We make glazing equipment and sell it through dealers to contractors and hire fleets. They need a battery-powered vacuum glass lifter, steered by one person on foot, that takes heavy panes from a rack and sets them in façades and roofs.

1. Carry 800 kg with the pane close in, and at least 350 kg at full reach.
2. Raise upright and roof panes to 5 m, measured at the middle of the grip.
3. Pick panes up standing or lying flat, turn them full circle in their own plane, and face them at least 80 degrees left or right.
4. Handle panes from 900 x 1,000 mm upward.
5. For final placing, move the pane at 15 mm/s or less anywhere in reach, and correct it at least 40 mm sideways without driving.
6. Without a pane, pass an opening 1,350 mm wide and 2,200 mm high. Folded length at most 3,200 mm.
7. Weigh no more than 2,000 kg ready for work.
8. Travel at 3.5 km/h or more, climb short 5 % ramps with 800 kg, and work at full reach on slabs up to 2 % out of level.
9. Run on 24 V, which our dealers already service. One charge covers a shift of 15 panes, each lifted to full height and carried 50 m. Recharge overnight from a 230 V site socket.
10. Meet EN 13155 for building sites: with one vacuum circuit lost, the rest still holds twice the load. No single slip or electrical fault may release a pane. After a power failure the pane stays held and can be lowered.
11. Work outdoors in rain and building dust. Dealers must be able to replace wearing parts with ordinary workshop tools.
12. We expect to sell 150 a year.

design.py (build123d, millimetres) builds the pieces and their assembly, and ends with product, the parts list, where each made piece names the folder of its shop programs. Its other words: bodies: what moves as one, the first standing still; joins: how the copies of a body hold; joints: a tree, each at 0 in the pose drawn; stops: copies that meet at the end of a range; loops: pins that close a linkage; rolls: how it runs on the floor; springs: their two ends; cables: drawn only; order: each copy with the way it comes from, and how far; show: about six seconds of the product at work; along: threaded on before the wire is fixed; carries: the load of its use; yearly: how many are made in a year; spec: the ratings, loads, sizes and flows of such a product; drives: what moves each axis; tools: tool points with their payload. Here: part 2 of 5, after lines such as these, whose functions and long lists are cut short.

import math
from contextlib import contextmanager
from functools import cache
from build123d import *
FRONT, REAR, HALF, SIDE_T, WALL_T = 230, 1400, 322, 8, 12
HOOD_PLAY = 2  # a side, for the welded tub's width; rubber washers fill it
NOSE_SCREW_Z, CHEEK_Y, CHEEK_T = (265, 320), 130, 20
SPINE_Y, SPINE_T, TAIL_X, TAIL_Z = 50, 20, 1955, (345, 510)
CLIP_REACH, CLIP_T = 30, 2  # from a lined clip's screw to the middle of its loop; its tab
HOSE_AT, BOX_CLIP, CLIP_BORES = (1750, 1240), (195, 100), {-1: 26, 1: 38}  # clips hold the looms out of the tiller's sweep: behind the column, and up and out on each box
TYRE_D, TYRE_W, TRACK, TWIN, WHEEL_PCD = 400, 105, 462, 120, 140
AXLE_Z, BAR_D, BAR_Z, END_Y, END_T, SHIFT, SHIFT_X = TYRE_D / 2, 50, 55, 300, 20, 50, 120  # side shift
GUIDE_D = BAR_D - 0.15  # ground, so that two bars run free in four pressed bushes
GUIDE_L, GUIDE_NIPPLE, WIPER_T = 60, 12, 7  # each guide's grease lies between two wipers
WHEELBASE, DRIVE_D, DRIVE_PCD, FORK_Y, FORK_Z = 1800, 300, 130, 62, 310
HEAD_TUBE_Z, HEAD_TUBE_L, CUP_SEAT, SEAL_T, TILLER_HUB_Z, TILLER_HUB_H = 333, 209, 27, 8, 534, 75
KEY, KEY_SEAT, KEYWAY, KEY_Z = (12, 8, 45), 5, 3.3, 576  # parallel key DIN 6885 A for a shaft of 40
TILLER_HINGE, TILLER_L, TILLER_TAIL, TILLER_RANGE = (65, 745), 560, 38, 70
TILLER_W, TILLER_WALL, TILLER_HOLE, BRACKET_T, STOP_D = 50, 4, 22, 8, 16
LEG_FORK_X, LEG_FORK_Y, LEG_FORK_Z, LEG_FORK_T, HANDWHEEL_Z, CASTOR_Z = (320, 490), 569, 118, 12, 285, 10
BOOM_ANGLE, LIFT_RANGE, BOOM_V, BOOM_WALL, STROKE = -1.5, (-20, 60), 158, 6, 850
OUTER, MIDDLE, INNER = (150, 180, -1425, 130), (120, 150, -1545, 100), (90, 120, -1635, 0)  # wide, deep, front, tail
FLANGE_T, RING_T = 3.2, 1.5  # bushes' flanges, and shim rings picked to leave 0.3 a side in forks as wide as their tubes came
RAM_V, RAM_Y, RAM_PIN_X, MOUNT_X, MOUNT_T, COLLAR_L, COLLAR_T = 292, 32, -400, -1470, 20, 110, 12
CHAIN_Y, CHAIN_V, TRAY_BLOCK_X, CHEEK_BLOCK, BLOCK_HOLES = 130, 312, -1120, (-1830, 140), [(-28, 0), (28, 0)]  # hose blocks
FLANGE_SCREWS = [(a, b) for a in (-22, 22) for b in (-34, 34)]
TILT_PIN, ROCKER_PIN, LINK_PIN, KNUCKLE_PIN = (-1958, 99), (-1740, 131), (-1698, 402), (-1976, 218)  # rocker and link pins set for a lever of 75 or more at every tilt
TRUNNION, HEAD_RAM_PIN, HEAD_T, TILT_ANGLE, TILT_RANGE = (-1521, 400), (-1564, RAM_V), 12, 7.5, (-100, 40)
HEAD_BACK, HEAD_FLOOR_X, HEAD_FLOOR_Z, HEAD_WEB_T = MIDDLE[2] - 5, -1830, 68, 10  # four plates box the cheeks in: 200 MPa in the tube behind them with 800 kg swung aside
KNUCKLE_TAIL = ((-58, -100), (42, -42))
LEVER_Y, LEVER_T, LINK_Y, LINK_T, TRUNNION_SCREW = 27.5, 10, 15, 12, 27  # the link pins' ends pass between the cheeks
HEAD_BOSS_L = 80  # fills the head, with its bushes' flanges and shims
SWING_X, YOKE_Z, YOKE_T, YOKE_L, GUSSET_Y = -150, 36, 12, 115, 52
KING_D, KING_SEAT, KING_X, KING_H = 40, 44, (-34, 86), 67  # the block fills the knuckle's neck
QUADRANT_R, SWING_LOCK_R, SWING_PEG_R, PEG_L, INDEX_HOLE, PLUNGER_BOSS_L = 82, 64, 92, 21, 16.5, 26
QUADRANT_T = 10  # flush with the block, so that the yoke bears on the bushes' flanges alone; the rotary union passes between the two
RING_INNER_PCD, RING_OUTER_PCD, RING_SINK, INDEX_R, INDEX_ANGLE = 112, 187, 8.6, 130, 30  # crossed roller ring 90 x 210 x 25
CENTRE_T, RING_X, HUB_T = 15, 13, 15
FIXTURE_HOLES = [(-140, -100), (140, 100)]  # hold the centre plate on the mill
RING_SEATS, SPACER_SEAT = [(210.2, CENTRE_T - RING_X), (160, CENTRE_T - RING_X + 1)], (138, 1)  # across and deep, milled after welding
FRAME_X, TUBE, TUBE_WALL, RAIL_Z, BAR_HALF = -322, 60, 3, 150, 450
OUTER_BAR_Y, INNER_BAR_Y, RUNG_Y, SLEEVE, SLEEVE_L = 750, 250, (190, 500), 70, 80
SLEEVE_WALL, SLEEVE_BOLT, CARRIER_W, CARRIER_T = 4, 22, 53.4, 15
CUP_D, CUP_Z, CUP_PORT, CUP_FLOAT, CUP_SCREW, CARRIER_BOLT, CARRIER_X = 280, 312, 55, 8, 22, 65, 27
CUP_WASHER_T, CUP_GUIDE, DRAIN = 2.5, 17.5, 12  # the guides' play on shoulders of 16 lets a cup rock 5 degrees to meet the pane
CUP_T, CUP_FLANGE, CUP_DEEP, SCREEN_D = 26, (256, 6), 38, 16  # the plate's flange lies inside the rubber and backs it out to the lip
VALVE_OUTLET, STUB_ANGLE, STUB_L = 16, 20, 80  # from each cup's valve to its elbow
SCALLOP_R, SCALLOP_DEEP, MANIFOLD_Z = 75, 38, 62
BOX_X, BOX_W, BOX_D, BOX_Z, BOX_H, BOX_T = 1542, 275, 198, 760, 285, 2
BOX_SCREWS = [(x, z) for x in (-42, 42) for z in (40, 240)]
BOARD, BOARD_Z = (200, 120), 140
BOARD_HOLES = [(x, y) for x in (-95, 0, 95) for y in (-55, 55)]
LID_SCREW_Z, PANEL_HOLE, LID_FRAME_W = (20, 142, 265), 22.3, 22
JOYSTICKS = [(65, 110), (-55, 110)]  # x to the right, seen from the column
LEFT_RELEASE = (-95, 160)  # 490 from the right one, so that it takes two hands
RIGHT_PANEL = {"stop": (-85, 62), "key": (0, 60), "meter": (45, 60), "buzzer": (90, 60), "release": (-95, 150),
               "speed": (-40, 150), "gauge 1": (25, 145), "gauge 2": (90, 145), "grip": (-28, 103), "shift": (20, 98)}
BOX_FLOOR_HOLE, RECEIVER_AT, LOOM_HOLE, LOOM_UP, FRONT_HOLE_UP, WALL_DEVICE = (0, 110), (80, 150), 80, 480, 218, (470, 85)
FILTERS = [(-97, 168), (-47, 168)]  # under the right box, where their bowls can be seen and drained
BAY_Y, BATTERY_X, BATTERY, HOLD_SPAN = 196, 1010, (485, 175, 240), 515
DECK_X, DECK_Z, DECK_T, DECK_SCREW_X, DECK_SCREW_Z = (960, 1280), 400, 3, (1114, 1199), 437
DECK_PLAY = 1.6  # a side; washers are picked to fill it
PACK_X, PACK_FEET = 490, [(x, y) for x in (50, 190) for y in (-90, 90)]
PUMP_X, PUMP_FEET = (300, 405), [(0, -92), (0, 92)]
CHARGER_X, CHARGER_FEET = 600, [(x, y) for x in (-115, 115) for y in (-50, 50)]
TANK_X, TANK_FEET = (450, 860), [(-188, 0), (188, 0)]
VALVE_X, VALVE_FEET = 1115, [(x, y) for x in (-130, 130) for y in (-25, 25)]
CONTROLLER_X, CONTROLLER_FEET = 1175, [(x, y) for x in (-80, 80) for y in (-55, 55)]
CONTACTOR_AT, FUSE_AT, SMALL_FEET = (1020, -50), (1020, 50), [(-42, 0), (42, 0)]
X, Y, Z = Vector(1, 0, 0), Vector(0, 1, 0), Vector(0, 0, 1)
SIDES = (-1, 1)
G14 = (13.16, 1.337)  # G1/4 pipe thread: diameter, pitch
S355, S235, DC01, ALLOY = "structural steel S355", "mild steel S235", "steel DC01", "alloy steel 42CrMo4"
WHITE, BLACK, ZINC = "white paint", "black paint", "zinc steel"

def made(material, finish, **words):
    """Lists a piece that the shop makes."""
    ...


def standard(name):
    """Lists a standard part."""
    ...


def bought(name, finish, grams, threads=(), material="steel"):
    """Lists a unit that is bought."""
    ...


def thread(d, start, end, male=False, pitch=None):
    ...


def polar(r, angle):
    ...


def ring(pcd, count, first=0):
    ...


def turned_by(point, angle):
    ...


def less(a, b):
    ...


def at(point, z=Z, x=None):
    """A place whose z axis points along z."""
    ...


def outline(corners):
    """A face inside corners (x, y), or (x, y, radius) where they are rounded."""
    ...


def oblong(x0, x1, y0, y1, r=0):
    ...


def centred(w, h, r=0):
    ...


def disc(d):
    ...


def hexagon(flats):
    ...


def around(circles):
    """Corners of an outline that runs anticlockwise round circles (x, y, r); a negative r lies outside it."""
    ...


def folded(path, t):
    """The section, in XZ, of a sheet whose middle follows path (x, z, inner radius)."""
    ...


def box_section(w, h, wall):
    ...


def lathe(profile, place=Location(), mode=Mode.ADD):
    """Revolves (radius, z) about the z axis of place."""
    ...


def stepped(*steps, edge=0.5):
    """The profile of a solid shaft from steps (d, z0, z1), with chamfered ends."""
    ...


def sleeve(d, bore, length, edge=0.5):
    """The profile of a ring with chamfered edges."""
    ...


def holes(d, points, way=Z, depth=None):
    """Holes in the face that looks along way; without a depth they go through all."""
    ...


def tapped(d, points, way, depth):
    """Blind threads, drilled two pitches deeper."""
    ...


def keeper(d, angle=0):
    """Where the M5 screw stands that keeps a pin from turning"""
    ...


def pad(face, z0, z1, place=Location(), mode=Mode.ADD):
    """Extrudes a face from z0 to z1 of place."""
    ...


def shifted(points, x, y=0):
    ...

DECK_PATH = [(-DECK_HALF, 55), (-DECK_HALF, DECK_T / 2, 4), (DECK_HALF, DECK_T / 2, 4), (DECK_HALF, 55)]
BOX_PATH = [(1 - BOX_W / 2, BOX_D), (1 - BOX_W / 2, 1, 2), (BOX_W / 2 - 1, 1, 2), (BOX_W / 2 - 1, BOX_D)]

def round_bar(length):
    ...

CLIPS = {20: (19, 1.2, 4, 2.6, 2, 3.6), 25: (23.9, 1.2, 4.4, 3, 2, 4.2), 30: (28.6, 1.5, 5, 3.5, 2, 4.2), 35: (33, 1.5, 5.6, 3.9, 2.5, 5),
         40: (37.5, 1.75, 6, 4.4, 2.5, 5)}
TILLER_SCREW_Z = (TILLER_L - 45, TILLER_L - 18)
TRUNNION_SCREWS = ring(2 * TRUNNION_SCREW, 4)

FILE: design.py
@made(S355, BLACK)
def make_head_cheek():
    def spot(x, z, r=0):
        return (*less((x, z), TILT_PIN), r)
    with BuildPart() as cheek:
        pad(outline([(-42, -42, 42), spot(HEAD_BACK, 60, 5), spot(HEAD_BACK, 256, 20), spot(-1477, 352, 20), spot(-1477, 446, 30), spot(-1530, 446, 30),
                     spot(-1660, 386, 15), spot(-1673, 312, 20), (-42, 25, 42)]), 0, HEAD_T)
        holes(30, [(0, 0), less(ROCKER_PIN, TILT_PIN), less(TRUNNION, TILT_PIN)])
        holes(20, [less(HEAD_RAM_PIN, TILT_PIN)])
        holes(5, shifted([(0, 0), less(ROCKER_PIN, TILT_PIN)], *keeper(30)) + shifted([less(HEAD_RAM_PIN, TILT_PIN)], *keeper(20)))
        holes(6, shifted([(b, a) for a, b in BLOCK_HOLES], *less(CHEEK_BLOCK, TILT_PIN)))
        holes(8, shifted(TRUNNION_SCREWS, *less(TRUNNION, TILT_PIN)))
    return cheek.part


@made(S355, BLACK)
def make_head_floor():
    with BuildPart() as plate:  # ties the cheeks' lower edges, under the rocker
        pad(oblong(HEAD_FLOOR_X, HEAD_BACK, -INNER[0] / 2, INNER[0] / 2), 0, HEAD_WEB_T)
        holes(DRAIN, [((INNER[2] + HEAD_BACK) / 2, 0)])
    return plate.part


def head_web(top):
    pad(oblong(-INNER[0] / 2, INNER[0] / 2, HEAD_FLOOR_Z + HEAD_WEB_T - BOOM_V, top), 0, HEAD_WEB_T)


@made(S355, BLACK)
def make_head_end_plate():
    with BuildPart() as plate:  # shuts the inner boom, so that its section can't rack
        head_web(INNER[1] / 2)
        holes(6, [(0, 0)])
    return plate.part


@made(S355, BLACK)
def make_head_heel():
    with BuildPart() as plate:
        head_web(-INNER[1] / 2)
    return plate.part


@made(ALLOY, "blackened steel")
def make_trunnion():
    with BuildPart() as stub:
        lathe(stepped((29.95, -HEAD_T - 14, 0), (73, 0, 6), edge=1))
        holes(9, TRUNNION_SCREWS)
    return stub.part


@made(S355, WHITE)
def make_head_boss():
    with BuildPart() as boss:
        lathe(sleeve(55, 38, HEAD_BOSS_L))
    return boss.part


ROCKER_L, LINK_L = math.dist(ROCKER_PIN, LINK_PIN), math.dist(KNUCKLE_PIN, LINK_PIN)
CRANK = turned_by(less(KNUCKLE_PIN, TILT_PIN), TILT_ANGLE)  # the link's pin on the knuckle


@made(S355, WHITE)
def make_rocker():
    with BuildPart() as plate:
        pad(outline(around([(0, 0, 40), (ROCKER_L, 0, 26)])), 0, LEVER_T)
        holes(55.4, [(0, 0)])
        holes(25, [(ROCKER_L, 0)])
        holes(5, shifted([keeper(25, 180)], ROCKER_L))
    return plate.part


@made("wear steel 450 HB", WHITE)
def make_tilt_link():
    with BuildPart() as link:
        pad(outline([(-20, 16), (20, -16), (LINK_L / 2, 50, 300), (LINK_L - 20, -16), (LINK_L + 20, 16), (LINK_L / 2, 130, 300)]), 0, LINK_T)
        for x in (0, LINK_L):
            pad(disc(54), 0, LINK_T, Pos(x, 0))
        holes(28, [(0, 0), (LINK_L, 0)])
    return link.part


@made(S235, ZINC)
def make_link_spacer():
    with BuildPart() as spacer:
        lathe(sleeve(35, 25.4, 2 * LINK_Y - 0.5))
    return spacer.part


@made(S235, ZINC)
def make_eye_spacer():
    with BuildPart() as spacer:
        lathe(sleeve(30, 20.4, INNER[0] / 2 + RAM_Y - 13))
    return spacer.part


@made(S355, WHITE)
def make_knuckle_plate():
    x, h = SWING_X + KING_X[0], KING_H / 2
    with BuildPart() as plate:
        pad(outline([(x, h), (x, -h), (-82, -h, 12), (*KNUCKLE_TAIL[0], 22), (*KNUCKLE_TAIL[1], 40), (42, 20, 40), (CRANK[0] + 18, CRANK[1] + 36, 26),
                     (CRANK[0] - 27, CRANK[1] + 26, 26), (-82, h, 12)]), 0, LEVER_T)
        holes(55.4, [(0, 0)])
        holes(25, [CRANK])
        holes(5, shifted([keeper(25, -90)], *CRANK))
    return plate.part


@made(S355, WHITE)
def make_knuckle_web():
    with BuildPart() as plate:
        pad(oblong(20, 90, -LEVER_Y, LEVER_Y), 0, BRACKET_T)
    return plate.part


@made(S355, WHITE)
def make_kingpin_block():
    with BuildPart() as block:
        pad(oblong(*KING_X, -LEVER_Y, LEVER_Y), -KING_H / 2, KING_H / 2)
        holes(KING_SEAT, [(0, 0)])
    return block.part


@made(S355, WHITE)
def make_swing_quadrant():
    side, r, face, ear = LEVER_Y + LEVER_T, QUADRANT_R, STOP_D / 2, SWING_PEG_R + 9
    half = [(KING_X[0], side), (24, side), (24, ear, 4), (face, ear), (face, r), (-r, r, r)]
    with BuildPart() as plate:  # one lies beside each yoke plate, and its ears meet the pegs
        pad(outline(half + [(p[0], -p[1], *p[2:]) for p in half[::-1]]), 0, QUADRANT_T)
        holes(INDEX_HOLE, [polar(SWING_LOCK_R, a) for a in range(90, 271, 45)])
    return plate.part


@made(S355, WHITE)
def make_swing_peg():
    return round_bar(PEG_L)


@made(S355, WHITE)
def make_yoke_plate():
    with BuildPart() as plate:
        pad(outline([(-YOKE_L, -78), (42, -38, 38), (42, 38, 38), (-YOKE_L, 78)]), 0, YOKE_T)
        holes(KING_D, [(0, 0)])
        holes(5, [keeper(KING_D)])
        holes(INDEX_HOLE, [(-SWING_LOCK_R, 0)])
        holes(STOP_D + 0.3, [(-SWING_PEG_R, 0)])
    return plate.part


@made(S355, WHITE)
def make_yoke_gusset():
    with BuildPart() as rib:
        pad(outline([(0, 0), (75, 0), (75, 8), (8, 40), (0, 40)]), 0, BRACKET_T)
    return rib.part


INNER_RING_SCREWS = [polar(RING_INNER_PCD / 2, a) for a in (0, 30, 90, 150, 180, 210, 270, 330)]
INDEX = polar(INDEX_R, 90 + INDEX_ANGLE)


@made(S355, WHITE)
def make_hub_plate():
    index = (INDEX[0], -INDEX[1])  # seen from the frame
    with BuildPart() as plate:
        pad(outline(around([(0, 0, 113), (*index, 28)])), 0, HUB_T)
        holes(SPACER_SEAT[0], [(0, 0, HUB_T)], Z, SPACER_SEAT[1])
        holes(48.5, [(0, 0)])
        holes(8, INNER_RING_SCREWS)  # tapped after welding: the screws come from the frame's side, clear of the yoke's welds
        holes(5, ring(66, 2))
        holes(25, [index])
    return plate.part


@made(S355, WHITE, threads=[thread(24, (0, 0, PLUNGER_BOSS_L), (0, 0, 0), pitch=2)])
def make_plunger_boss():
    with BuildPart() as boss:  # carries the plunger right up to the centre plate
        pad(disc(45), 0, PLUNGER_BOSS_L)
        holes(24, [(0, 0)])
    return boss.part


@made(S235, ZINC)
def make_inner_ring_spacer():
    rim, spigot = (SPACER_SEAT[0] - 0.15) / 2, 89.95 / 2
    with BuildPart() as spacer:  # centres the ring's bore of 90 on the hub plate's seat
        lathe([(35.5, -4), (spigot - 0.5, -4), (spigot, -3.5), (spigot, 0), (rim - 0.3, 0), (rim, 0.3), (rim, 4.7), (rim - 0.3, 5), (35.5, 5), (35, 4.5), (35, -3.5)])
        holes(9, INNER_RING_SCREWS)
    return spacer.part


# ---------------------------------------------------------------- frame and cups
MANIFOLD_FEET = ring(50, 2)


@made(S355, WHITE)
def make_centre_plate():
    with BuildPart() as plate:
        pad(centred(2 * RUNG_Y[0] + 30, 2 * RAIL_Z + 30, 10), 0, CENTRE_T)
        for d, deep in RING_SEATS:
            holes(d, [(0, 0, CENTRE_T)], Z, deep)
        pad(hexagon(37.2), 0, CENTRE_T, mode=Mode.SUBTRACT)  # drives the rotary union, and lets it float 0.5
        holes(8, ring(RING_OUTER_PCD, 12))
        holes(15, INNER_RING_SCREWS)  # the inner ring's screws and their driver pass here
        holes(INDEX_HOLE, ring(2 * INDEX_R, 360 // INDEX_ANGLE))
        holes(6.5, FIXTURE_HOLES)
        holes(5, [p for s in SIDES for p in shifted(MANIFOLD_FEET, 0, s * MANIFOLD_Z)])
    return plate.part


def frame_tube(z0, z1):
    pad(box_section(TUBE, TUBE, TUBE_WALL), z0, z1)


def cup_seat(z):
    """The scallop, cross holes and key holes for one cup in a crossbar."""
    holes(2 * SCALLOP_R, [(SCALLOP_DEEP - SCALLOP_R - TUBE / 2, 0, z)], Y)
    holes(8.5, [(CARRIER_X - TUBE / 2, 0, z + s * CARRIER_BOLT) for s in SIDES], Y)
    holes(25, [(TUBE / 2, 0, z + s * CUP_SCREW) for s in SIDES], X, 5)


@made(S355, WHITE)
def make_rail():
    with BuildPart() as rail:
        frame_tube(SLEEVE / 2 - OUTER_BAR_Y, OUTER_BAR_Y - SLEEVE / 2)
    return rail.part


@made(S355, WHITE)
def make_rung():
    with BuildPart() as rung:
        frame_tube(TUBE / 2 - RAIL_Z, RAIL_Z - TUBE / 2)
        holes(DRAIN, [(0, 0, 0)], Y)
    return rung.part


@made(S355, WHITE)
def make_cup_arm():
    with BuildPart() as arm:
        frame_tube(RAIL_Z + TUBE / 2, BAR_HALF)
        cup_seat(CUP_Z)
    return arm.part


@made(S355, WHITE)
def make_crossbar():
    with BuildPart() as bar:
        frame_tube(-BAR_HALF, BAR_HALF)
        holes(DRAIN, [(0, 0, 0)], Y)
        for s in SIDES:
            cup_seat(s * CUP_Z)
        for d, way in ((8.5, -X), (12.3, X)):
            holes(d, [way * TUBE / 2 + Z * (s * RAIL_Z + a * SLEEVE_BOLT) for s in SIDES for a in SIDES], way, 5)
    return bar.part


@made(S235, ZINC)
def make_crush_tube():
    with BuildPart() as tube:  # keeps a bolt from squashing the crossbar
        pad(disc(12), 0, TUBE - TUBE_WALL)
        holes(9, [(0, 0)])
    return tube.part


@made(S355, WHITE)
def make_crossbar_sleeve():
    with BuildPart() as socket:
        pad(box_section(SLEEVE, SLEEVE, SLEEVE_WALL), -SLEEVE_L / 2, SLEEVE_L / 2)
        for d, way in ((8.5, -X), (20, X)):  # the nuts bear on the crossbar, and draw it against the front wall
            holes(d, [way * SLEEVE / 2 + Z * a * SLEEVE_BOLT for a in SIDES], way, 5)
    return socket.part


@made(S235, ZINC)
def make_cup_carrier():
    with BuildPart() as bar:
        pad(centred(160, CARRIER_W), 0, CARRIER_T)
        holes(CUP_GUIDE, ring(2 * CUP_SCREW, 2))
        for s in SIDES:
            tapped(8, [(a * CARRIER_BOLT, s * CARRIER_W / 2, CARRIER_T / 2) for a in SIDES], s * Y, 16)
    return bar.part


@made("aluminium 6061-T6", "aluminium")
def make_cup_plate():
    with BuildPart() as plate:
        lathe([(0, 0), (79, 0), (85, 6), *CUP_SEAT_LINE[::-1]])
        tapped(12, ring(2 * CUP_SCREW, 2), -Z, 18.5)
        holes(G14[0], [(0, CUP_PORT)])
    return plate.part


CUP_SEAT_LINE = [(0, CUP_T), (CUP_FLANGE[0] / 2 - 1, CUP_T), (CUP_FLANGE[0] / 2, CUP_T - 1), (CUP_FLANGE[0] / 2, CUP_T - CUP_FLANGE[1] + 1),
                 (CUP_FLANGE[0] / 2 - 1, CUP_T - CUP_FLANGE[1]), (85, CUP_T - CUP_FLANGE[1])]
CUP_BACK = [(85, 12), (94, 12, 4), (132, 17, 8), (CUP_D / 2, CUP_DEEP - 2)]
CUP_FACE = [(CUP_D / 2, CUP_DEEP), (CUP_D / 2 - 1.5, CUP_DEEP), (131, 30, 2), (0, 30)]  # pulled down on its ribs, the lip meets the glass from 266 across
CUP_RIBS = [(25, 42), (68, 88), (102, 120)]


@made("rubber EPDM", "#f2f2f4 rubber")
def make_cup_pad():
    with BuildPart() as rubber:
        lathe(CUP_SEAT_LINE + CUP_BACK + CUP_FACE)
        for inner, outer in CUP_RIBS:  # the glass lies on these, and the air passes the notches in them
            lathe([(inner, 30), (outer, 30), (outer - 1, 32), (inner + 1, 32)])
        for size in ((250, 6), (6, 250)):
            pad(centred(*size), 30, 32, mode=Mode.SUBTRACT)
        holes(SCREEN_D, [(0, CUP_PORT)])
    return rubber.part


SPRING = {"wire": 2, "outer": 22, "active_coils": 3.5, "free_length": 34, "fitted_length": CARRIER_X - CARRIER_T / 2 + CUP_FLOAT - CUP_WASHER_T}


@made("spring steel", "steel")
def make_cup_spring():
    with BuildPart() as spring:
        pad(disc(SPRING["outer"]), 0, SPRING["fitted_length"])
        holes(SPRING["outer"] - 2 * SPRING["wire"], [(0, 0)])
    return spring.part


# ---------------------------------------------------------------- boxes, decks and board
LID_SCREWS = [(s * (BOX_W / 2 - BOX_T - 10), z) for s in SIDES for z in LID_SCREW_Z]


@made(DC01, BLACK)
def make_box_shell():
    with BuildPart() as shell:
        extrude(Pos(0, BOX_H, 0) * folded(BOX_PATH, BOX_T), BOX_H, dir=-Y)
        holes(9, BOX_SCREWS)
        holes(4.2, shifted(BOARD_HOLES, 0, BOARD_Z))
        holes(6.6, [(0, BOX_CLIP[0], BOX_CLIP[1] + CLIP_REACH - SPINE_Y - SPINE_T)], X)
    return shell.part


def box_end():
    pad(oblong(-BOX_W / 2, BOX_W / 2, 0, BOX_D + BOX_T, 3), 0, BOX_T)


@made(DC01, BLACK)
def make_box_floor():
    with BuildPart() as plate:
        box_end()
        holes(LOOM_HOLE, [BOX_FLOOR_HOLE])
        holes(PANEL_HOLE, [RECEIVER_AT])
    return plate.part


@made(DC01, BLACK)
def make_filter_floor():
    with BuildPart() as plate:
        box_end()
        holes(LOOM_HOLE, [BOX_FLOOR_HOLE])
        holes(PANEL_HOLE, FILTERS)
    return plate.part


@made(DC01, BLACK)
def make_joystick_panel():
    with BuildPart() as plate:
        box_end()
        holes(PANEL_HOLE, [*JOYSTICKS, LEFT_RELEASE])
    return plate.part


@made(DC01, BLACK)
def make_switch_panel():
    with BuildPart() as plate:
        box_end()
        holes(PANEL_HOLE, RIGHT_PANEL.values())
    return plate.part


def lid_opening(more=0):
    return centred(BOX_W - 2 * (BOX_T + LID_FRAME_W - more), BOX_H - 2 * (LID_FRAME_W - more), 4 + more).moved(Pos(0, BOX_H / 2))


@made(S235, BLACK)
def make_lid_frame():
    with BuildPart() as frame:  # welded in all round, 2 behind the lid
        pad(oblong(BOX_T - BOX_W / 2, BOX_W / 2 - BOX_T, 0, BOX_H), 0, 6)
        pad(lid_opening(), 0, 6, mode=Mode.SUBTRACT)
        holes(5, LID_SCREWS)
    return frame.part


@bought("closed-cell foam tape 8 x 3, self-adhesive, 0.97 m", "black rubber", 3, material="foam")
def make_lid_gasket():
    with BuildPart() as tape:  # the lid squeezes it by a third
        pad(lid_opening(8), 0, 3)
        pad(lid_opening(), 0, 3, mode=Mode.SUBTRACT)
    return tape.part


@made(DC01, BLACK)
def make_box_lid():
    with BuildPart() as lid:
        pad(oblong(-BOX_W / 2, BOX_W / 2, 0.5, BOX_H - 0.5, 3), 0, BOX_T)
        holes(5.5, LID_SCREWS)
    return lid.part


def deck(feet):
    """A shelf over a battery; its x runs across the tub and its y along it."""
    with BuildPart() as shelf:
        extrude(Pos(0, DECK_X[1], 0) * folded(DECK_PATH, DECK_T), DECK_X[1] - DECK_X[0], dir=-Y)
        holes(9, [(0, x, DECK_SCREW_Z - DECK_Z) for x in DECK_SCREW_X], X)
        holes(6.6, [(-y, x) for x, y in feet])
    return shelf.part


@made(S235, ZINC)
def make_valve_deck():
    return deck(shifted(VALVE_FEET, VALVE_X))


@made(S235, ZINC)
def make_controller_deck():
    return deck(shifted(CONTROLLER_FEET, CONTROLLER_X) + shifted(SMALL_FEET, *CONTACTOR_AT) + shifted(SMALL_FEET, *FUSE_AT))


@made(S235, WHITE)
def make_battery_frame():
    with BuildPart() as frame:
        pad(centred(HOLD_SPAN + 30, BATTERY[1] + 30, 6), 0, 6)
        pad(centred(BATTERY[0] + 8, BATTERY[1] + 8, 10), 0, 6, mode=Mode.SUBTRACT)
        holes(10, ring(HOLD_SPAN, 2))
    return frame.part


@made(S235, ZINC)
def make_battery_bar():
    with BuildPart() as bar:
        pad(centred(HOLD_SPAN + 26, 40, 6), 0, 8)
        holes(9, ring(HOLD_SPAN, 2))
    return bar.part


@made("FR4", "green")
def make_driver_board():
    with BuildPart() as board:
        pad(centred(*BOARD), 0, 1.6)
        holes(3.2, BOARD_HOLES)
    return board.part


# ---------------------------------------------------------------- standard parts
SOCKET = {5: (8.5, 4), 6: (10, 5), 8: (13, 6), 10: (16, 8), 16: (24, 14)}  # head, key
BUTTON = {3: (5.7, 1.65, 2), 5: (9.5, 2.75, 3), 6: (10.5, 3.3, 4), 8: (14, 4.4, 5)}  # head, height, key
FLATS = {6: (10, 4, 5.2), 8: (13, 5.3, 6.8), 14: (21, 8.8, 12.8), 16: (24, 10, 14.8), 20: (30, 12.5, 18)}  # across flats, head, nut


@cache
def make_screw(kind, d, length):
    with BuildPart() as screw:
        shank = [(0, -length), (d / 2 - 0.5, -length), (d / 2, 0.5 - length)]
        if kind == "Bolt":
            lathe(shank + [(d / 2, 0), (0, 0)])
            pad(hexagon(FLATS[d][0]), 0, FLATS[d][1])
        elif kind == "Screw":
            head, key = SOCKET[d]
            lathe(shank + [(d / 2, 0), (head / 2, 0), (head / 2, 0.9 * d), (head / 2 - 0.1 * d, d), (0, d)])
            pad(hexagon(key), d / 2, d, mode=Mode.SUBTRACT)
        elif kind == "Button screw":
            head, high, key = BUTTON[d]
            lathe(shank + [(d / 2, 0), (head / 2, 0), (head / 2, 0.15 * high), (0.4 * head, 0.65 * high), (0.24 * head, high), (0, high)])
            pad(hexagon(key), 0.3 * high, high, mode=Mode.SUBTRACT)
        else:
            lathe(shank + [(d / 2, -0.62 * d), (1.12 * d, 0), (0, 0)])
            pad(hexagon(SOCKET[d][1] - 1), -d / 3, 0, mode=Mode.SUBTRACT)
    return screw.part


@cache
def make_lock_nut(d):
    high = FLATS[d][2]
    with BuildPart() as nut:
        pad(hexagon(FLATS[d][0]), 0, high)
        pad(disc(1.5 * d), high, high + 0.3 * d)
        holes(d, [(0, 0)])
    return nut.part


@cache
def make_circlip(d):
    groove, t, lug, width, hole, gap = CLIPS[d]
    inner, across = groove / 2, gap / 2 + hole
    with BuildPart() as clip:
        with BuildSketch() as section:
            with Locations((0, 0.2 * width)):
                Circle(inner + 0.8 * width)  # off centre: the ring thins towards its lugs
            with Locations((-across, -0.6 * inner), (across, -0.6 * inner)):
                Rectangle(2 * hole, inner + lug, align=(Align.CENTER, Align.MAX))
            Circle(inner + lug, mode=Mode.INTERSECT)
            Circle(inner, mode=Mode.SUBTRACT)
            Rectangle(gap, inner + 2 * lug, align=(Align.CENTER, Align.MAX), mode=Mode.SUBTRACT)
            fillet(section.vertices(), 0.15 * width)
            down = math.sqrt((inner + lug - hole) ** 2 - across**2)
            with Locations((-across, -down), (across, -down)):
                Circle(hole / 2, mode=Mode.SUBTRACT)
        extrude(amount=t)
    return clip.part


def turned_part(profile):
    with BuildPart() as part:
        lathe(profile)
    return part.part


@standard("ROD M8x270")
def make_battery_rod():
    return turned_part(stepped((8, -270, 0)))


def flat_ring(bore, d, t):
    return turned_part([(bore / 2, 0), (d / 2, 0), (d / 2, t), (bore / 2, t)])


@standard("ISO7089 M8")
def make_deck_washer():
    return flat_ring(8.4, 16, DECK_PLAY)


@standard("ISO7089 M12")
def make_cup_washer():
    return flat_ring(13, 24, CUP_WASHER_T)


@bought("rubber washer 6.6 x 20 x 2, self-adhesive", "black rubber", 0.7, material="rubber EPDM")
def make_hood_washer():
    return flat_ring(6.6, 20, HOOD_PLAY)


@bought("shim ring 50 x 62 x 1.5, steel, DIN 988", "steel", 12)
def make_pivot_shim():
    return flat_ring(50.1, 62, RING_T)


@bought("shim ring 40 x 50 x 1.5, steel, DIN 988", "steel", 8)
def make_cap_shim():
    return flat_ring(40.1, 49.8, RING_T)


@bought("shim ring 30 x 42 x 1.5, steel, DIN 988", "steel", 8)
def make_head_shim():
    return flat_ring(30.1, 42, RING_T)


@bought("shim ring 20 x 28 x 1.5, steel, DIN 988", "steel", 3.5)
def make_anchor_shim():
    return flat_ring(20.1, 28, RING_T)


@bought("P-clip for a cable of 12, band 15, hole 8.4", ZINC, 9)
def make_cable_clip():
    loop = at((0, 20, 7), X)
    with BuildPart() as clip:
        pad(oblong(-7.5, 7.5, -8, 20, 3), 0, 2)
        pad(disc(14), -7.5, 7.5, loop)
        pad(disc(12), -7.5, 7.5, loop, Mode.SUBTRACT)
        holes(8.4, [(0, 0)])
    return clip.part


def lined_clip(d):
    loop = at((CLIP_REACH, 0, d / 2 + CLIP_T), Y)
    with BuildPart() as clip:
        pad(oblong(-8, CLIP_REACH, -8, 8, 3), 0, CLIP_T)
        pad(disc(d + 2 * CLIP_T - 0.2), -8, 8, loop)
        pad(disc(d), -8, 8, loop, Mode.SUBTRACT)
        holes(6.6, [(0, 0)])
    return clip.part


@bought("rubber-lined P-clip 18, band 16, hole 6.6", BLACK, 14)
def make_drive_cable_clip():
    return lined_clip(18)


@bought("rubber-lined P-clip 26, band 16, hole 6.6", BLACK, 18)
def make_hose_clip():
    return lined_clip(CLIP_BORES[-1])


@bought("rubber-lined P-clip 38, band 16, hole 6.6", BLACK, 24)
def make_loom_clip():
    return lined_clip(CLIP_BORES[1])


@standard("STANDOFF M3x10")
def make_standoff():
    return turned_part([(1.5, 0), (2.1, 0), (2.1, 10), (1.5, 10)])


@standard("INSERT M5x6")
def make_pad_insert():
    return turned_part([(2.5, -6), (3, -6), (3, 0), (2.5, 0)])


@standard("ISO4035 M20")
def make_jam_nut():
    with BuildPart() as nut:
        pad(hexagon(FLATS[20][0]), 0, 10)
        holes(20, [(0, 0)])
    return nut.part


@bought("shim ring 20 x 28 x 1, steel, DIN 988", "steel", 2.4)
def make_bearing_shim():
    return turned_part([(10, 0), (14, 0), (14, 1), (10, 1)])  # picked to set the play of two taper roller bearings


@bought("toothed lock washer M6, DIN 6797 A", ZINC, 0.3, material="spring steel")
def make_earth_lock_washer():
    return turned_part([(3.2, 0), (5.5, 0), (5.5, 0.7), (3.2, 0.7)])  # its teeth are left out


@bought("crimped ring lug M6 for the earth lead, 1.5 mm2", "tin", 1.2, material="copper")
def make_earth_lug():
    with BuildPart() as lug:
        pad(disc(11), 0, 0.8)
        pad(oblong(-2.5, 2.5, -12, 0), 0, 0.8)
        pad(disc(5), 10, 20, at((0, 0, 2.5), -Y))
        holes(6.5, [(0, 0)])
    return lug.part


@bought("parallel key DIN 6885 A 12 x 8 x 45", "steel", 32)
def make_steering_key():
    with BuildPart() as key:
        pad(centred(KEY[0], KEY[2], KEY[0] / 2), 0, KEY[1])
    return key.part


@bought("grease nipple M6, DIN 71412 A, straight", ZINC, 3, [thread(6, (0, 0, 0), (0, 0, -5.5), True)])
def make_grease_nipple():
    with BuildPart() as nipple:
        lathe([(1.25, -5.5), (2.4, -5.5), (3, -4.9), (3, 3), (2.45, 4.4), (2.45, 5.8), (3.25, 6.8), (3.25, 7.9), (1.6, 10.5), (1, 10.5), (1, 10), (0, 10.5), (0, 3), (1.25, 3)])
        pad(hexagon(7), 0, 3, Rot(0, 0, 30))
        holes(2.5, [(0, 0, 3)], Z, 4)
    return nipple.part


@bought("wrapped composite bush 25 x 28 x 12", "bronze", 11)
def make_link_bush():
    return turned_part(sleeve(28, 25.04, LINK_T, 0.3))


@bought("flanged composite bush 40 x 44 x 26, flange 53, steel-backed PTFE, 140 MPa in motion", "bronze", 64)
def make_swing_bush():
    bore, seat = KING_D / 2 + 0.02, KING_SEAT / 2
    return turned_part([(bore + 0.3, -24), (seat - 0.6, -24), (seat, -22.8), (seat, 0), (26.5, 0), (26.5, 2), (bore + 1, 2), (bore, 1), (bore, -23.7)])  # 80 MPa at its edge under 800 kg


def shoulder_screw(d, length, m, end, head, high):
    with BuildPart() as screw:
        lathe(stepped((m, -end, 0), (d - 0.03, 0, length), (head, length, length + high)))
        pad(hexagon(d / 2), length + 2, length + high, mode=Mode.SUBTRACT)
    return screw.part

@bought("shoulder screw 16 x 40, M12, ISO 7379, 12.9", "blackened steel", 112, [thread(12, (0, 0, 0), (0, 0, -18), True)])
def make_cup_screw():
    return shoulder_screw(16, 40, 12, 18, 24, 11)


@bought("shoulder screw 8 x 10, M6, ISO 7379, 12.9", "blackened steel", 11, [thread(6, (0, 0, 0), (0, 0, -11), True)])
def make_gas_spring_screw():
    return shoulder_screw(8, 10, 6, 11, 13, 5.5)


TAPER = "taper roller bearing 32008, 40 x 68 x 19"


@bought(TAPER, "ground steel", 89, material="bearing steel 100Cr6")
def make_bearing_cup():
    return turned_part([(28.3, 0), (33.2, 0), (34, 0.8), (34, 14.5), (31.9, 14.5)])


@bought(TAPER, "ground steel", 181, material="bearing steel 100Cr6")
def make_bearing_cone():
    return turned_part([(20, 0), (23, 0), (23, 2), (28.74, 2), (31.84, 14.5), (25, 16.5), (25, 19), (20.8, 19), (20, 18.2)])


def shaft_seal(d):
    r = d / 2
    return turned_part([(r, 0), (36, 0), (36, SEAL_T), (33, SEAL_T), (33, 2), (r + 3, 2), (r + 3, 6), (r, 6)])


@bought("shaft seal 50 x 72 x 8, NBR", "black rubber", 28, material="rubber NBR")
def make_hub_seal():
    return shaft_seal(50)


@bought("shaft seal 55 x 72 x 8, NBR", "black rubber", 24, material="rubber NBR")
def make_steering_seal():
    return shaft_seal(55)


@bought("rod wiper 50 x 60 x 7, NBR in a steel case", "black rubber", 18, material="rubber NBR")
def make_guide_wiper():
    r = GUIDE_D / 2
    return turned_part([(r + 2.5, 0), (30, 0), (30, WIPER_T), (r + 2.5, WIPER_T), (r, WIPER_T + 3), (r, WIPER_T + 1), (r + 2.5, 3)])


@bought("snap-in grease cap 68", "#9a9ca0 plastic", 14, material="PP")
def make_hub_cap():
    return turned_part([(32.5, -10), (33.7, -10), (34, -8), (34.4, -6.6), (34.4, -6.2), (34, -6.2), (34, 0), (37, 0), (37, 2), (30, 2), (28, 16, 6), (0, 16), (0, 14.5), (26.7, 14.5, 5), (28.7, 0.5), (32.5, 0.5)])


WHEEL = "foam-filled wheel 4.00-8, 400 x 105, on a steel rim, six holes on 140, 900 kg"


@bought(WHEEL, "#45474b paint", 4200)
def make_wheel_rim():
    h = TYRE_W / 2 - 4
    with BuildPart() as rim:
        lathe([(45.3, -3), (97, -3, 8), (97, -h, 6), (110, -h), (110, 4 - h), (101, 4 - h), (101, h - 4), (110, h - 4), (110, h), (97, h, 6), (97, 3, 8), (45.3, 3)])
        holes(15, ring(WHEEL_PCD, 6))
        holes(30, ring(WHEEL_PCD, 6, 30))
        pad(disc(8), 3, 34, Pos(*polar(91, 90)))  # valve
    return rim.part


@bought(WHEEL, "black rubber", 10500, material="rubber NR")
def make_tyre():
    h, r = TYRE_W / 2, TYRE_D / 2
    groove = [p for z in (-16, 10) for p in ((r, z), (r - 7, z + 1), (r - 7, z + 5), (r, z + 6))]
    with BuildPart() as tyre:
        lathe([(101, 8 - h), (110, 8 - h), (110, 5 - h), (145, -h - 1, 80), (r, 9 - h, 28), *groove, (r, h - 9, 28), (145, h + 1, 80), (110, h - 5), (110, h - 8), (101, h - 8)])
        add([Rot(0, 0, 15 * k + turn) * Solid.make_box(30, 10, 32, Plane((r - 14, -5, z))) for k in range(24) for turn, z in ((0, -h), (7.5, h - 32))], mode=Mode.SUBTRACT)
    return tyre.part


DRIVE = "hub drive wheel 300 x 100, brushless motor 24 V 1.2 kW with Hall sensors, planetary gearbox 30:1, spring brake 16 N m"
DRIVE_SCREWS = ring(DRIVE_PCD + 4, 8, 22.5)


@bought(DRIVE, BLACK, 17000, [thread(8, (x, y, -FORK_Y), (x, y, 18 - FORK_Y)) for x, y in DRIVE_SCREWS])
def make_drive_motor():
    with BuildPart() as motor:
        lathe(stepped((110, -165, -FORK_Y), (150, -FORK_Y, 30), (50, 30, 48), edge=2))
        holes(8, [(x, y, -FORK_Y) for x, y in DRIVE_SCREWS], -Z, 18)
    return motor.part


@bought(DRIVE, "aluminium", 1800)
def make_drive_brake():
    return turned_part(stepped((30, -201, -195), (92, -195, -165), edge=2))


@bought(DRIVE, "#45474b paint", 11000, material="cast iron")
def make_drive_wheel():
    return turned_part([(77, -44), (112, -44), (118, -50), (125, -50), (125, 50), (25.05, 50), (25.05, 30.2), (77, 30.2)])


@bought(DRIVE, "#2a2222 rubber", 2500, material="TPU")
def make_drive_tyre():
    return turned_part([(125, -50), (DRIVE_D / 2, -48, 10), (DRIVE_D / 2, 48, 10), (125, 50)])


TILLER = "tiller head 24 V with throttle, belly switch, horn, lift and lower buttons"
THROTTLE = (52, 170)


@bought(TILLER, "#2e2e30 plastic", 2100, [thread(8, (20.8, 0, z - TILLER_L), (4, 0, z - TILLER_L)) for z in TILLER_SCREW_Z], "PA6-GF30")
def make_tiller_head():
    side = [(-38, 0, 8), (32, 0, 10), (80, 45, 50), (122, 175, 35), (62, 248, 35), (2, 200, 40), (-14, 115, 80), (-46, 58, 30)]
    with BuildPart() as head:
        loft([Plane.XZ.offset(y) * outline([(40 + (x - 40) * k, 110 + (z - 110) * k, r * k) for x, z, r in side])
              for y, k in ((-62, 0.78), (-54, 0.92), (-36, 1), (36, 1), (54, 0.92), (62, 0.78))], ruled=True)
        pad(centred(41.6, 41.6, 5), -60, 2)
        holes(8, [(20.8, 0, z - TILLER_L) for z in TILLER_SCREW_Z], X, 17)
        for s in SIDES:  # the two loop grips
            path = grip_path(s)
            sweep(Plane(path @ 0, z_dir=path % 0) * disc(28), path)
    return head.part


def grip_path(side):
    x, z = THROTTLE
    return Wire(Edge.make_spline([(x, side * 50, z), (x, side * 100, z), (72, side * 175, 156), (84, side * 216, 105), (52, side * 190, 50), (22, side * 100, 32), (10, side * 30, 30)],
                                 [(0, side, 0), (0, -side, 0)]))


@bought(TILLER, "#e8961e plastic", 40, material="PA6")
def make_tiller_throttle():
    with BuildPart() as wings:
        pad(outline(around([(0, 0, 24), (-34, 0, 9)])), 0, 26)
        pad(outline(around([(0, 0, 24), (34, 0, 9)])), 0, 26)
        holes(30, [(0, 0)])
    return wings.part


@bought(TILLER, "#e8961e plastic", 6, material="PA6")
def make_tiller_button():
    with BuildPart() as button:
        pad(centred(32, 13, 6), 0, 4)
    return button.part


@bought(TILLER, "#a81e22 plastic", 50, material="PA6")
def make_belly_switch():
    with BuildPart() as switch:
        pad(outline([(-22, 0), (22, 0), (18, 16, 6), (-18, 16, 6)]), -34, 34)
    return switch.part


GAS = "gas spring 8/18 x 60, 600 N, eyes 8"


@bought(GAS, BLACK, 110)
def make_gas_spring_tube():
    with BuildPart() as tube:
        lathe([(0, -14), (9, -16), (9, -138), (4.05, -138), (4.05, -122), (7.5, -122), (7.5, -52), (0, -52)])
        pad(oblong(-8, 8, -18, 8, 7), -3, 3, at((0, 0, 0), -Y))
        holes(8.1, [(0, 0, 0)], Y)
    return tube.part


@bought(GAS, "chrome", 50)
def make_gas_spring_rod():
    with BuildPart() as rod:  # drawn right out
        lathe(stepped((8, -222, -122), (14.9, -122, -112)))
        pad(oblong(-8, 8, -8, 14, 7), -3, 3, at((0, 0, -232), -Y))
        holes(8.1, [(0, 0, -232)], Y)
    return rod.part


CASTOR = "jack castor 50 x 25 with threaded stem M20 x 225, 300 kg"
STEM = HANDWHEEL_Z + 20 - CASTOR_Z - 70


@bought(CASTOR, ZINC, 750, [thread(20, (0, 0, 0), (0, 0, STEM), True)])
def make_castor_fork():
    with BuildPart() as fork:
        lathe(stepped((46, -14, 0), (20, 0, STEM), edge=1))
        pad(outline([(-20, -12), (0, -54, 10), (32, -54, 9), (22, -12)]), -17, 17, at((0, 0, 0), -Y))
        pad(oblong(-30, 50, -70, -17), -13.5, 13.5, at((0, 0, 0), -Y), Mode.SUBTRACT)
        pad(disc(8), -19, 19, at((18, 0, -45), Y))
    return fork.part


@bought(CASTOR, "#7a4a38 rubber", 110, material="TPU")
def make_castor_wheel():
    return turned_part([(4.05, -13), (25, -12.5, 4), (25, 12.5, 4), (4.05, 13)])


@bought("handwheel 70, tapped M20", ZINC, 220, [thread(20, (0, 0, 0), (0, 0, 20))])
def make_handwheel():
    with BuildPart() as wheel:
        lathe([(10, 0), (15, 0), (15, 16), (26, 19), (27, 14, 2), (35, 14, 3), (35, 26, 3), (0, 26), (0, 20), (10, 20)])
        holes(10, ring(43, 5))
    return wheel.part


def lock_pin(d, grip, tip, shoulder, wide, high):
    with BuildPart() as stem:  # its two locking balls are drawn pressed in
        lathe(stepped((d - 0.05, -grip - tip, 0), (shoulder, 0, 3), (10, 3, high + 8), edge=1))
        pad(centred(wide, 50, 8), 3, high + 3)
    return stem.part


@bought("quick-release pin with T handle, 12 across, grip 80, stainless, breaks at 62 kN", "steel", 111)
def make_leg_lock_pin():
    return lock_pin(12, 80, 11, 17, 19, 18)


@bought("quick-release pin with T handle, 16 across, grip 100, stainless, breaks at 110 kN", "steel", 228)
def make_swing_lock_pin():
    return lock_pin(16, 100, 14.5, 22, 23, 20)


def grommet(t, hole=LOOM_HOLE, wall=4):
    r = hole / 2
    return turned_part([(r - wall, -t - 3), (r - 1, -t - 3), (r + 1, -t - 0.6), (r + 1, -t), (r, -t), (r, 0), (r + wall + 1, 0), (r + wall, 3), (r - wall, 3)])


@bought("rubber grommet 80 x 72 for 2 mm sheet", "black rubber", 13, material="rubber EPDM")
def make_box_grommet():
    return grommet(BOX_T)


@bought("rubber grommet 80 x 72 for 8 mm plate", "black rubber", 20, material="rubber EPDM")
def make_wall_grommet():
    return grommet(SIDE_T)


@bought("rubber grommet 80 x 72 for 12 mm plate", "black rubber", 25, material="rubber EPDM")
def make_front_grommet():
    return grommet(WALL_T)


@bought("rubber grommet 22 x 17 for 4 mm wall", "black rubber", 2, material="rubber EPDM")
def make_tiller_grommet():
    return grommet(TILLER_WALL, TILLER_HOLE, 2.5)


@bought("tube end plug or cap, plug for tube 60 x 60 x 2-3", "black plastic", 22, material="LDPE")
def make_tube_plug():
    with BuildPart() as plug:
        pad(centred(TUBE, TUBE, 6), 0, 5)
        pad(centred(TUBE - 2 * TUBE_WALL, TUBE - 2 * TUBE_WALL, TUBE_WALL), -17, 0)
        pad(centred(48, 48, 2), -17, 0, mode=Mode.SUBTRACT)
    return plug.part


# ---------------------------------------------------------------- cylinders, along z and drawn closed
def barrel(tube, bore, rod, back, front, room):
    """A cylinder's tube with its base and gland; room: from and to of the oil space."""
    lathe([(0, back), (tube / 2 - 3, back), (tube / 2, back + 3), (tube / 2, front - 2), (tube / 2 - 2, front), (rod / 2 + 0.05, front),
           (rod / 2 + 0.05, room[1]), (bore / 2, room[1]), (bore / 2, room[0]), (0, room[0])])


def eye(z, d, bore, width, neck):
    """A pin's eye at z, with a neck of that length along z."""
    pad(disc(d), -width / 2, width / 2, at((0, 0, z), Y))
    pad(centred(0.75 * d, width), *sorted((z, z + neck)))
    holes(bore, [(0, 0, z)], Y)


def ram_flange(z0, z1, d):
    pad(outline([(-46, -32, 8), (46, -32, 8), (46, 32, 8), (-46, 32, 8)]), z0, z1)
    holes(d, [(b, a, z1) for a, b in FLANGE_SCREWS], Z, z1 - z0)


LIFT_RAM, LIFT_CLOSED, LIFT_STROKE = "hydraulic cylinder 80/45 x 565, bushed eyes for 35 mm pins, counterbalance valve with lowering knob, a pressure transducer on each side of the piston, 210 bar", 818, 565


LIFT_PORT = 716


@bought(LIFT_RAM, BLACK, 17900, [thread(G14[0], (-58, 0, LIFT_PORT), (-46, 0, LIFT_PORT), pitch=G14[1])])
def make_lift_barrel():
    with BuildPart() as tube:
        barrel(92, 80, 45, 42, 772, (70, 130 + LIFT_STROKE))
        lathe([(45, 735), (47.5, 738), (47.5, 770), (45, 772)])
        eye(0, 66, 35.1, 40, 45)
        pad(disc(28), 42, 58, at((0, 0, LIFT_PORT), -X))  # the rod's port, and the lower end of its pipe
        holes(G14[0], [(-58, 0, LIFT_PORT)], -X, 12)
        pad(oblong(-84, -43, -15, 15, 5), 120, 152)
        pad(oblong(43, 105, -30, 30, 5), 215, 300)  # counterbalance valve
        for x in (62, 88):  # pressure transducers
            pad(disc(22), 300, 345, Pos(x, 16))
        pad(disc(20), 300, 322, Pos(88, -14))  # knob that lowers the boom without power
    return tube.part


@bought(LIFT_RAM, "#8a8c90 paint", 600)
def make_lift_pipe():
    with BuildPart() as pipe:
        pad(disc(18), 152, LIFT_PORT - 13, Pos(-68, 0))
    return pipe.part


@bought(LIFT_RAM, "chrome", 11500)
def make_lift_rod():
    with BuildPart() as rod:
        lathe(stepped((79.9, 70, 130), (45, 130, LIFT_CLOSED - 34)))
        eye(LIFT_CLOSED, 66, 35.1, 40, -38)
    return rod.part


FIRST_RAM = "hydraulic cylinder 50/30 x 850, rear eye for a 20 mm pin, rod end M20, holding valve, 210 bar"
FIRST_END = RAM_PIN_X - MOUNT_X - MOUNT_T


FIRST_VALVE_PORT, FIRST_PORT = 150, 990


@bought(FIRST_RAM, "#4a4a4c paint", 8200, [thread(G14[0], (x, 0, z), (x - 12, 0, z), pitch=G14[1]) for x, z in ((52, FIRST_VALVE_PORT), (44, FIRST_PORT))])
def make_first_barrel():
    with BuildPart() as tube:
        barrel(60, 50, 30, 65, 1025, (80, 115 + STROKE))
        eye(0, 44, 20.1, 25, 68)
        pad(oblong(27, 52, -22, 22, 4), 110, 400)  # holding valve
        pad(oblong(-40, -6, -70, -24, 4), 170, 280)  # hose block
        pad(disc(26), 27, 44, at((0, 0, FIRST_PORT), X))
        holes(G14[0], [(52, 0, FIRST_VALVE_PORT), (44, 0, FIRST_PORT)], X, 12)
    return tube.part


@bought(FIRST_RAM, "chrome", 5700, [thread(20, (0, 0, FIRST_END), (0, 0, FIRST_END + 48), True)])
def make_first_rod():
    return turned_part(stepped((49.9, 80, 115), (30, 115, FIRST_END), (20, FIRST_END, FIRST_END + 48), edge=1))


SECOND_RAM = "hydraulic cylinder 50/30 x 850, front flange, rod eye for a 20 mm pin, holding valve, 210 bar"


@bought(SECOND_RAM, "#4a4a4c paint", 8400, [thread(8, (b, a, 0), (b, a, -12)) for a, b in FLANGE_SCREWS])
def make_second_barrel():
    with BuildPart() as tube:
        ram_flange(-12, 0, 8)
        pad(disc(48.8), 0, 15)
        holes(30.1, [(0, 0)])
        barrel(60, 50, 30, -960, -10, (-945, STROKE - 910))
        pad(oblong(27, 52, -22, 22, 4), -930, -820)
        pad(disc(24), 27, 44, at((0, 0, -110), X))
    return tube.part


@bought(SECOND_RAM, "chrome", 5900)
def make_second_rod():
    end = MOUNT_X + MOUNT_T - HEAD_RAM_PIN[0]
    with BuildPart() as rod:
        lathe(stepped((49.9, -945, -910), (30, -910, end - 64)))
        eye(end, 40, 20.1, 24, -66)
    return rod.part


TILT_RAM, TILT_CLOSED, TILT_STROKE = "hydraulic cylinder 75/30 x 300, bushed trunnion sockets 30, bushed rod eye for a 25 mm pin, double holding valve, 210 bar", 90, 300
TILT_PORTS, TILT_PISTON = (-62, -355), (-372, -337)


@bought(TILT_RAM, BLACK, 8500, [thread(G14[0], (56, 0, z), (44, 0, z), pitch=G14[1]) for z in TILT_PORTS])
def make_tilt_barrel():
    with BuildPart() as tube:
        pad(centred(92, INNER[0] - 2 * RING_T - 0.6, 10), -32, 32)
        holes(30.1, [(0, 0)])
        barrel(85, 75, 30, -383, -30, (TILT_PISTON[0], TILT_PISTON[1] + TILT_STROKE))
        for s in SIDES:
            holes(30.05, [(0, s * INNER[0] / 2, 0)], s * Y, 15)
        for z in TILT_PORTS:
            pad(disc(26), 40, 56, at((0, 0, z), X))
            holes(G14[0], [(56, 0, z)], X, 12)
    return tube.part


BANJO_THREAD = [thread(G14[0], (0, 0, 0), (0, 0, -10), True, G14[1])]


def banjo(d, high):
    with BuildPart() as fitting:
        pad(disc(G14[0]), -10, 0)
        pad(disc(d), 0, high)
        pad(hexagon(19), high, high + 6)
    return fitting.part


@bought("banjo fitting G1/4 with its bolt, 250 bar", ZINC, 70, BANJO_THREAD)
def make_tilt_banjo():
    return banjo(26, 16)


@bought("low banjo fitting G1/4 with its bolt, 250 bar", ZINC, 55, BANJO_THREAD)
def make_ram_banjo():
    return banjo(23, 14)


@bought(TILT_RAM, "chrome", 3900)
def make_tilt_rod():
    with BuildPart() as rod:
        lathe(stepped((74.9, *TILT_PISTON), (30, TILT_PISTON[1], TILT_CLOSED - 32)))
        eye(TILT_CLOSED, 52, 25.1, 2 * LINK_Y - 1, -34)
    return rod.part


SHIFT_RAM = "hydraulic cylinder 40/25 x 100, front flange, rod end M16, 210 bar"
SHIFT_END = END_Y - CHEEK_Y - CHEEK_T - SHIFT


@bought(SHIFT_RAM, BLACK, 1900)
def make_shift_barrel():
    with BuildPart() as tube:
        ram_flange(0, 12, 9)
        holes(25.1, [(0, 0)])
        barrel(50, 40, 25, -175, 4, (-160, 2 * SHIFT - 125))
    return tube.part


@bought(SHIFT_RAM, "chrome", 1200, [thread(16, (0, 0, SHIFT_END), (0, 0, SHIFT_END + 43), True)])
def make_shift_rod():
    return turned_part(stepped((39.9, -160, -125), (25, -125, SHIFT_END), (16, SHIFT_END, SHIFT_END + 43), edge=1))


# ---------------------------------------------------------------- rotation and vacuum units
SLEW = "bolted crossed roller bearing 90 x 210 x 25, rings counterbored from opposite sides, static 76.8 kN"


@bought(SLEW, "ground steel", 3041, material="bearing steel 100Cr6")
def make_slewing_outer_ring():
    with BuildPart() as outer:
        lathe([(74.5, 0), (105, 0), (105, 25), (74.5, 25), (74.5, 18), (80, 12.5), (74.5, 7)])
        holes(9, ring(RING_OUTER_PCD, 12))
        holes(14, [(x, y, 25) for x, y in ring(RING_OUTER_PCD, 12)], Z, RING_SINK)
    return outer.part


@bought(SLEW, "ground steel", 1859, material="bearing steel 100Cr6")
def make_slewing_inner_ring():
    with BuildPart() as inner:
        lathe([(45, 0), (73, 0), (73, 5.6), (79.9, 12.5), (73, 19.4), (73, 25), (45, 25)])
        holes(9, ring(RING_INNER_PCD, 12))
        holes(14, ring(RING_INNER_PCD, 12), -Z, RING_SINK)
    return inner.part


PLUNGER = "sprung index plunger M24x2 with long body, hardened pin 16, travel 12, with rest position"


@bought(PLUNGER, ZINC, 120, [thread(24, (0, 0, -1), (0, 0, -HUB_T - PLUNGER_BOSS_L), True, 2)])
def make_plunger_body():
    with BuildPart() as body:
        lathe(stepped((24, -HUB_T - PLUNGER_BOSS_L, 0), edge=1))
        pad(hexagon(27), 0, 10)
        holes(16.06, [(0, 0)])
    return body.part


@bought(PLUNGER, "black plastic", 140)
def make_plunger_knob():
    return turned_part([(0, -53), (7, -53), (8, -52), (8, 10.1), (12, 10.1), (12, 22, 6), (20, 32, 4), (16, 42, 8), (0, 42)])


UNION = "rotary union for vacuum, two passages G1/4, flange mounted"


@bought(UNION, "aluminium", 320, material="aluminium 6061-T6")
def make_union_stator():
    with BuildPart() as stator:
        lathe(stepped((48, -38, 0), (44, 0, 22), edge=1))
        pad(outline(around([(-33, 0, 8), (0, -1, 25), (33, 0, 8), (0, 1, 25)])), 0, 6)
        holes(5.5, ring(66, 2))
        holes(24.1, [(0, 0, -38)], -Z, 45)
        holes(32, [(0, 0, 7)], Z, 7)
    return stator.part


@bought(UNION, "blackened steel", 380)
def make_union_rotor():
    with BuildPart() as rotor:
        lathe(stepped((24, -39, 0.1), (30, 0.1, 6.9)))
        pad(hexagon(36.2), -78, -38.2)
    return rotor.part


@bought("vacuum manifold, one inlet and four outlets, push-in 8", "aluminium", 130, material="aluminium 6061-T6")
def make_manifold():
    with BuildPart() as block:
        pad(centred(90, 28, 2), 0, 22)
        holes(5.5, MANIFOLD_FEET)
    return block.part


@bought("hose junction block, six ways G1/4", ZINC, 780)
def make_hose_block():
    with BuildPart() as block:
        pad(centred(70, 44, 3), 0, 40)
        holes(6.6, BLOCK_HOLES)
    return block.part


@bought("angle ball valve G1/4 with push-in 8 and lever", "#c8502a plastic", 55, [thread(G14[0], (0, 0, 0), (0, 0, -8), True, G14[1])], "brass C360")
def make_cup_valve():
    with BuildPart() as valve:  # shuts off a cup that a small pane doesn't cover; drawn open
        lathe(stepped((G14[0], -8, 0), (17, 0, 26), (8, 26, 30)))
        pad(hexagon(17), 0, 5)
        pad(disc(13), 0, 22, at((0, 0, VALVE_OUTLET), X))
        pad(outline(around([(0, 0, 7), (30, 0, 4)])), 29, 35)
        holes(6, [(0, 0, -8)], -Z, 26)
        holes(6, [(22, 0, VALVE_OUTLET)], X, 21)
        holes(8, [(22, 0, VALVE_OUTLET)], X, 12)
    return valve.part


@bought("nylon tube 8 x 6, 80 long", "#e4e6e8 plastic", 2, material="PA12")
def make_cup_tube():
    return flat_ring(6, 8, STUB_L)


@bought("push-in elbow 8", "black plastic", 9, material="PBT-GF30")
def make_tube_elbow():
    with BuildPart() as elbow:
        pad(disc(14), -24, 7)
        pad(disc(13), 0, 24, at((0, 0, 0), X))
        for way in (X, -Z):
            holes(8, [way * 24], way, 14)
            holes(6, [way * 24], way, 26)
    return elbow.part


@bought("press-in filter screen 16.5, 60 mesh, stainless", "steel", 2, material="stainless steel 304")
def make_cup_screen():
    return flat_ring(11, SCREEN_D + 0.5, 3)  # 3 % tight in the rubber, it keeps grit out of the rotary union; its mesh is left out


# ---------------------------------------------------------------- units in the tub
def foot(w, h, t, feet, d):
    pad(centred(w, h, 6), 0, t)
    holes(d, feet)


@bought("sealed lead-acid traction battery 12 V 150 Ah, M8 terminals", "#3a3c40 plastic", 44000, material="ABS")
def make_battery():
    with BuildPart() as battery:
        pad(centred(*BATTERY[:2], 6), 0, BATTERY[2])
        for s in SIDES:
            pad(disc(22), BATTERY[2], BATTERY[2] + 10, Pos(-205, s * 58))
    return battery.part


@bought("rubber strip 6 x 4, self-adhesive, 1.34 m", "black rubber", 35, material="rubber EPDM")
def make_battery_liner():
    with BuildPart() as strip:  # takes up what the battery's case and its frame stray
        pad(centred(BATTERY[0] + 8, BATTERY[1] + 8, 10), 0, 6)
        pad(centred(*BATTERY[:2], 6), 0, 6, mode=Mode.SUBTRACT)
    return strip.part


@bought("hydraulic power pack 24 V 2.2 kW, gear pump 8 l/min at 110 bar and 6 at 180, relief 210 bar, 7 l tank, start solenoid", "#55585c paint", 22000)
def make_power_pack():
    with BuildPart() as pack:
        pad(oblong(-20, 210, -105, 105, 8), 0, 6)
        holes(11, PACK_FEET)
        pad(oblong(-20, 50, -60, 60, 3), 5, 172)
        lathe([(0, -240), (100, -240, 25), (100, -20, 10), (0, -20)], at((0, 0, 108), X))
        lathe([(0, 50), (57, 50), (57, 240, 10), (0, 240)], at((0, 0, 108), X))
        pad(disc(40), 200, 228, Pos(-90, 0))  # filler
        pad(oblong(120, 180, -25, 25, 6), 155, 205)  # start solenoid
    return pack.part


@bought("valve block with five soft-shift 4/3 solenoid valves, size 6 (damped, notched spools, 0.4 s each way), each with a flow regulator, "
        "and a proportional three-way inlet regulator 0.2 to 8 l/min with amplifier, which unloads the pump when all are shut; 24 V 1.2 A coils, ports G1/4", "#35507a paint", 11800)
def make_valve_block():
    with BuildPart() as block:
        foot(285, 75, 8, VALVE_FEET, 6.6)
        pad(centred(240, 70, 2), 8, 112)
        for k in range(5):
            pad(disc(40), -95, 95, at((48 * (k - 2), 0, 90), Y))
        pad(disc(36), 0, 105, at((-72, 0, 40), -Y))  # inlet regulator
    return block.part


@bought("diaphragm vacuum pump 24 V 70 W, 40 l/min, two stages, -92 kPa, on rubber feet", "#70747a paint", 1900)
def make_vacuum_pump():
    with BuildPart() as pump:
        foot(70, 204, 5, PUMP_FEET, 6.6)
        pad(disc(70), -75, 20, at((0, 0, 45), Y))
        pad(oblong(-40, 40, 15, 75, 6), 4, 115)
    return pump.part


TANK_PORTS = (-110, 0, 110)


@bought("vacuum reservoir 2 l, three ports G1/4 and a drain plug", "#70747a paint", 1700, [thread(G14[0], (x, 0, 106), (x, 0, 94), pitch=G14[1]) for x in TANK_PORTS])
def make_vacuum_tank():
    with BuildPart() as tank:
        foot(396, 50, 4, TANK_FEET, 6.6)
        lathe([(0, -172), (45, -172, 30), (45, 172, 30), (0, 172)], at((0, 0, 48), X))
        for x in TANK_PORTS:
            pad(disc(24), 85, 106, Pos(x, 0))
        pad(hexagon(17), -10, 1)  # drain plug, reached through the floor
        lathe([(0, -170), (43, -170, 28), (43, 170, 28), (0, 170)], at((0, 0, 48), X), Mode.SUBTRACT)
        holes(G14[0], [(x, 0, 106) for x in TANK_PORTS], Z, 12)
        holes(8, [(x, 0, 106) for x in TANK_PORTS], Z, 30)
    return tank.part


PORT_THREAD = [thread(G14[0], (0, 0, 0), (0, 0, -9), True, G14[1])]


def port_unit(d, high):
    lathe(stepped((G14[0], -9, 0), (16, 0, 10), (d, 10, high), edge=1))
    pad(hexagon(19), 0, 8)


@bought("3/2 latching solenoid valve for vacuum, two coils 24 V 8 W, G1/4, stays as set without power, with a position switch, 1 NO and 1 NC", "black plastic", 240, PORT_THREAD, "brass C360")
def make_grip_valve():
    with BuildPart() as valve:
        port_unit(30, 45)
        pad(centred(36, 30, 4), 45, 85)
        pad(disc(13), 0, 40, at((0, 0, 30), X))
    return valve.part


@bought("vacuum switch G1/4: pump on at -75 kPa and off at -80 kPa, 24 V 10 A", "#35507a plastic", 90, PORT_THREAD, "brass C360")
def make_vacuum_switch():
    with BuildPart() as switch:
        port_unit(32, 60)
    return switch.part


@bought("check valve for vacuum, G1/4 to push-in 8", "brass", 45, PORT_THREAD, "brass C360")
def make_check_valve():
    with BuildPart() as valve:
        port_unit(18, 45)
    return valve.part


def finned(w, h, high, feet):
    foot(w, h, 6, feet, 6.6)
    pad(centred(w - 50, h, 6), 5, high)
    for k in range(-3, 4):
        pad(centred(w, 6), high - 12, high, Pos(0, k * h / 9), Mode.SUBTRACT)


@bought("battery charger 110-240 V to 24 V 25 A, with mains fuse and earth terminal", "aluminium", 3200, material="aluminium 6063-T6")
def make_charger():
    with BuildPart() as charger:
        finned(250, 140, 75, CHARGER_FEET)
    return charger.part


@bought("traction controller for brushless motors 24 V 150 A, with brake output, creep and inhibit inputs", "aluminium", 1400, material="aluminium A380")
def make_traction_controller():
    with BuildPart() as controller:
        finned(180, 130, 58, CONTROLLER_FEET)
    return controller.part


@bought("main contactor 24 V coil, 250 A", "black plastic", 620, material="PBT-GF30 V0")
def make_contactor():
    with BuildPart() as contactor:
        foot(100, 50, 4, SMALL_FEET, 6.6)
        pad(centred(56, 50, 6), 3, 75)
        for s in SIDES:
            pad(disc(14), 75, 90, Pos(s * 16, 0))
    return contactor.part
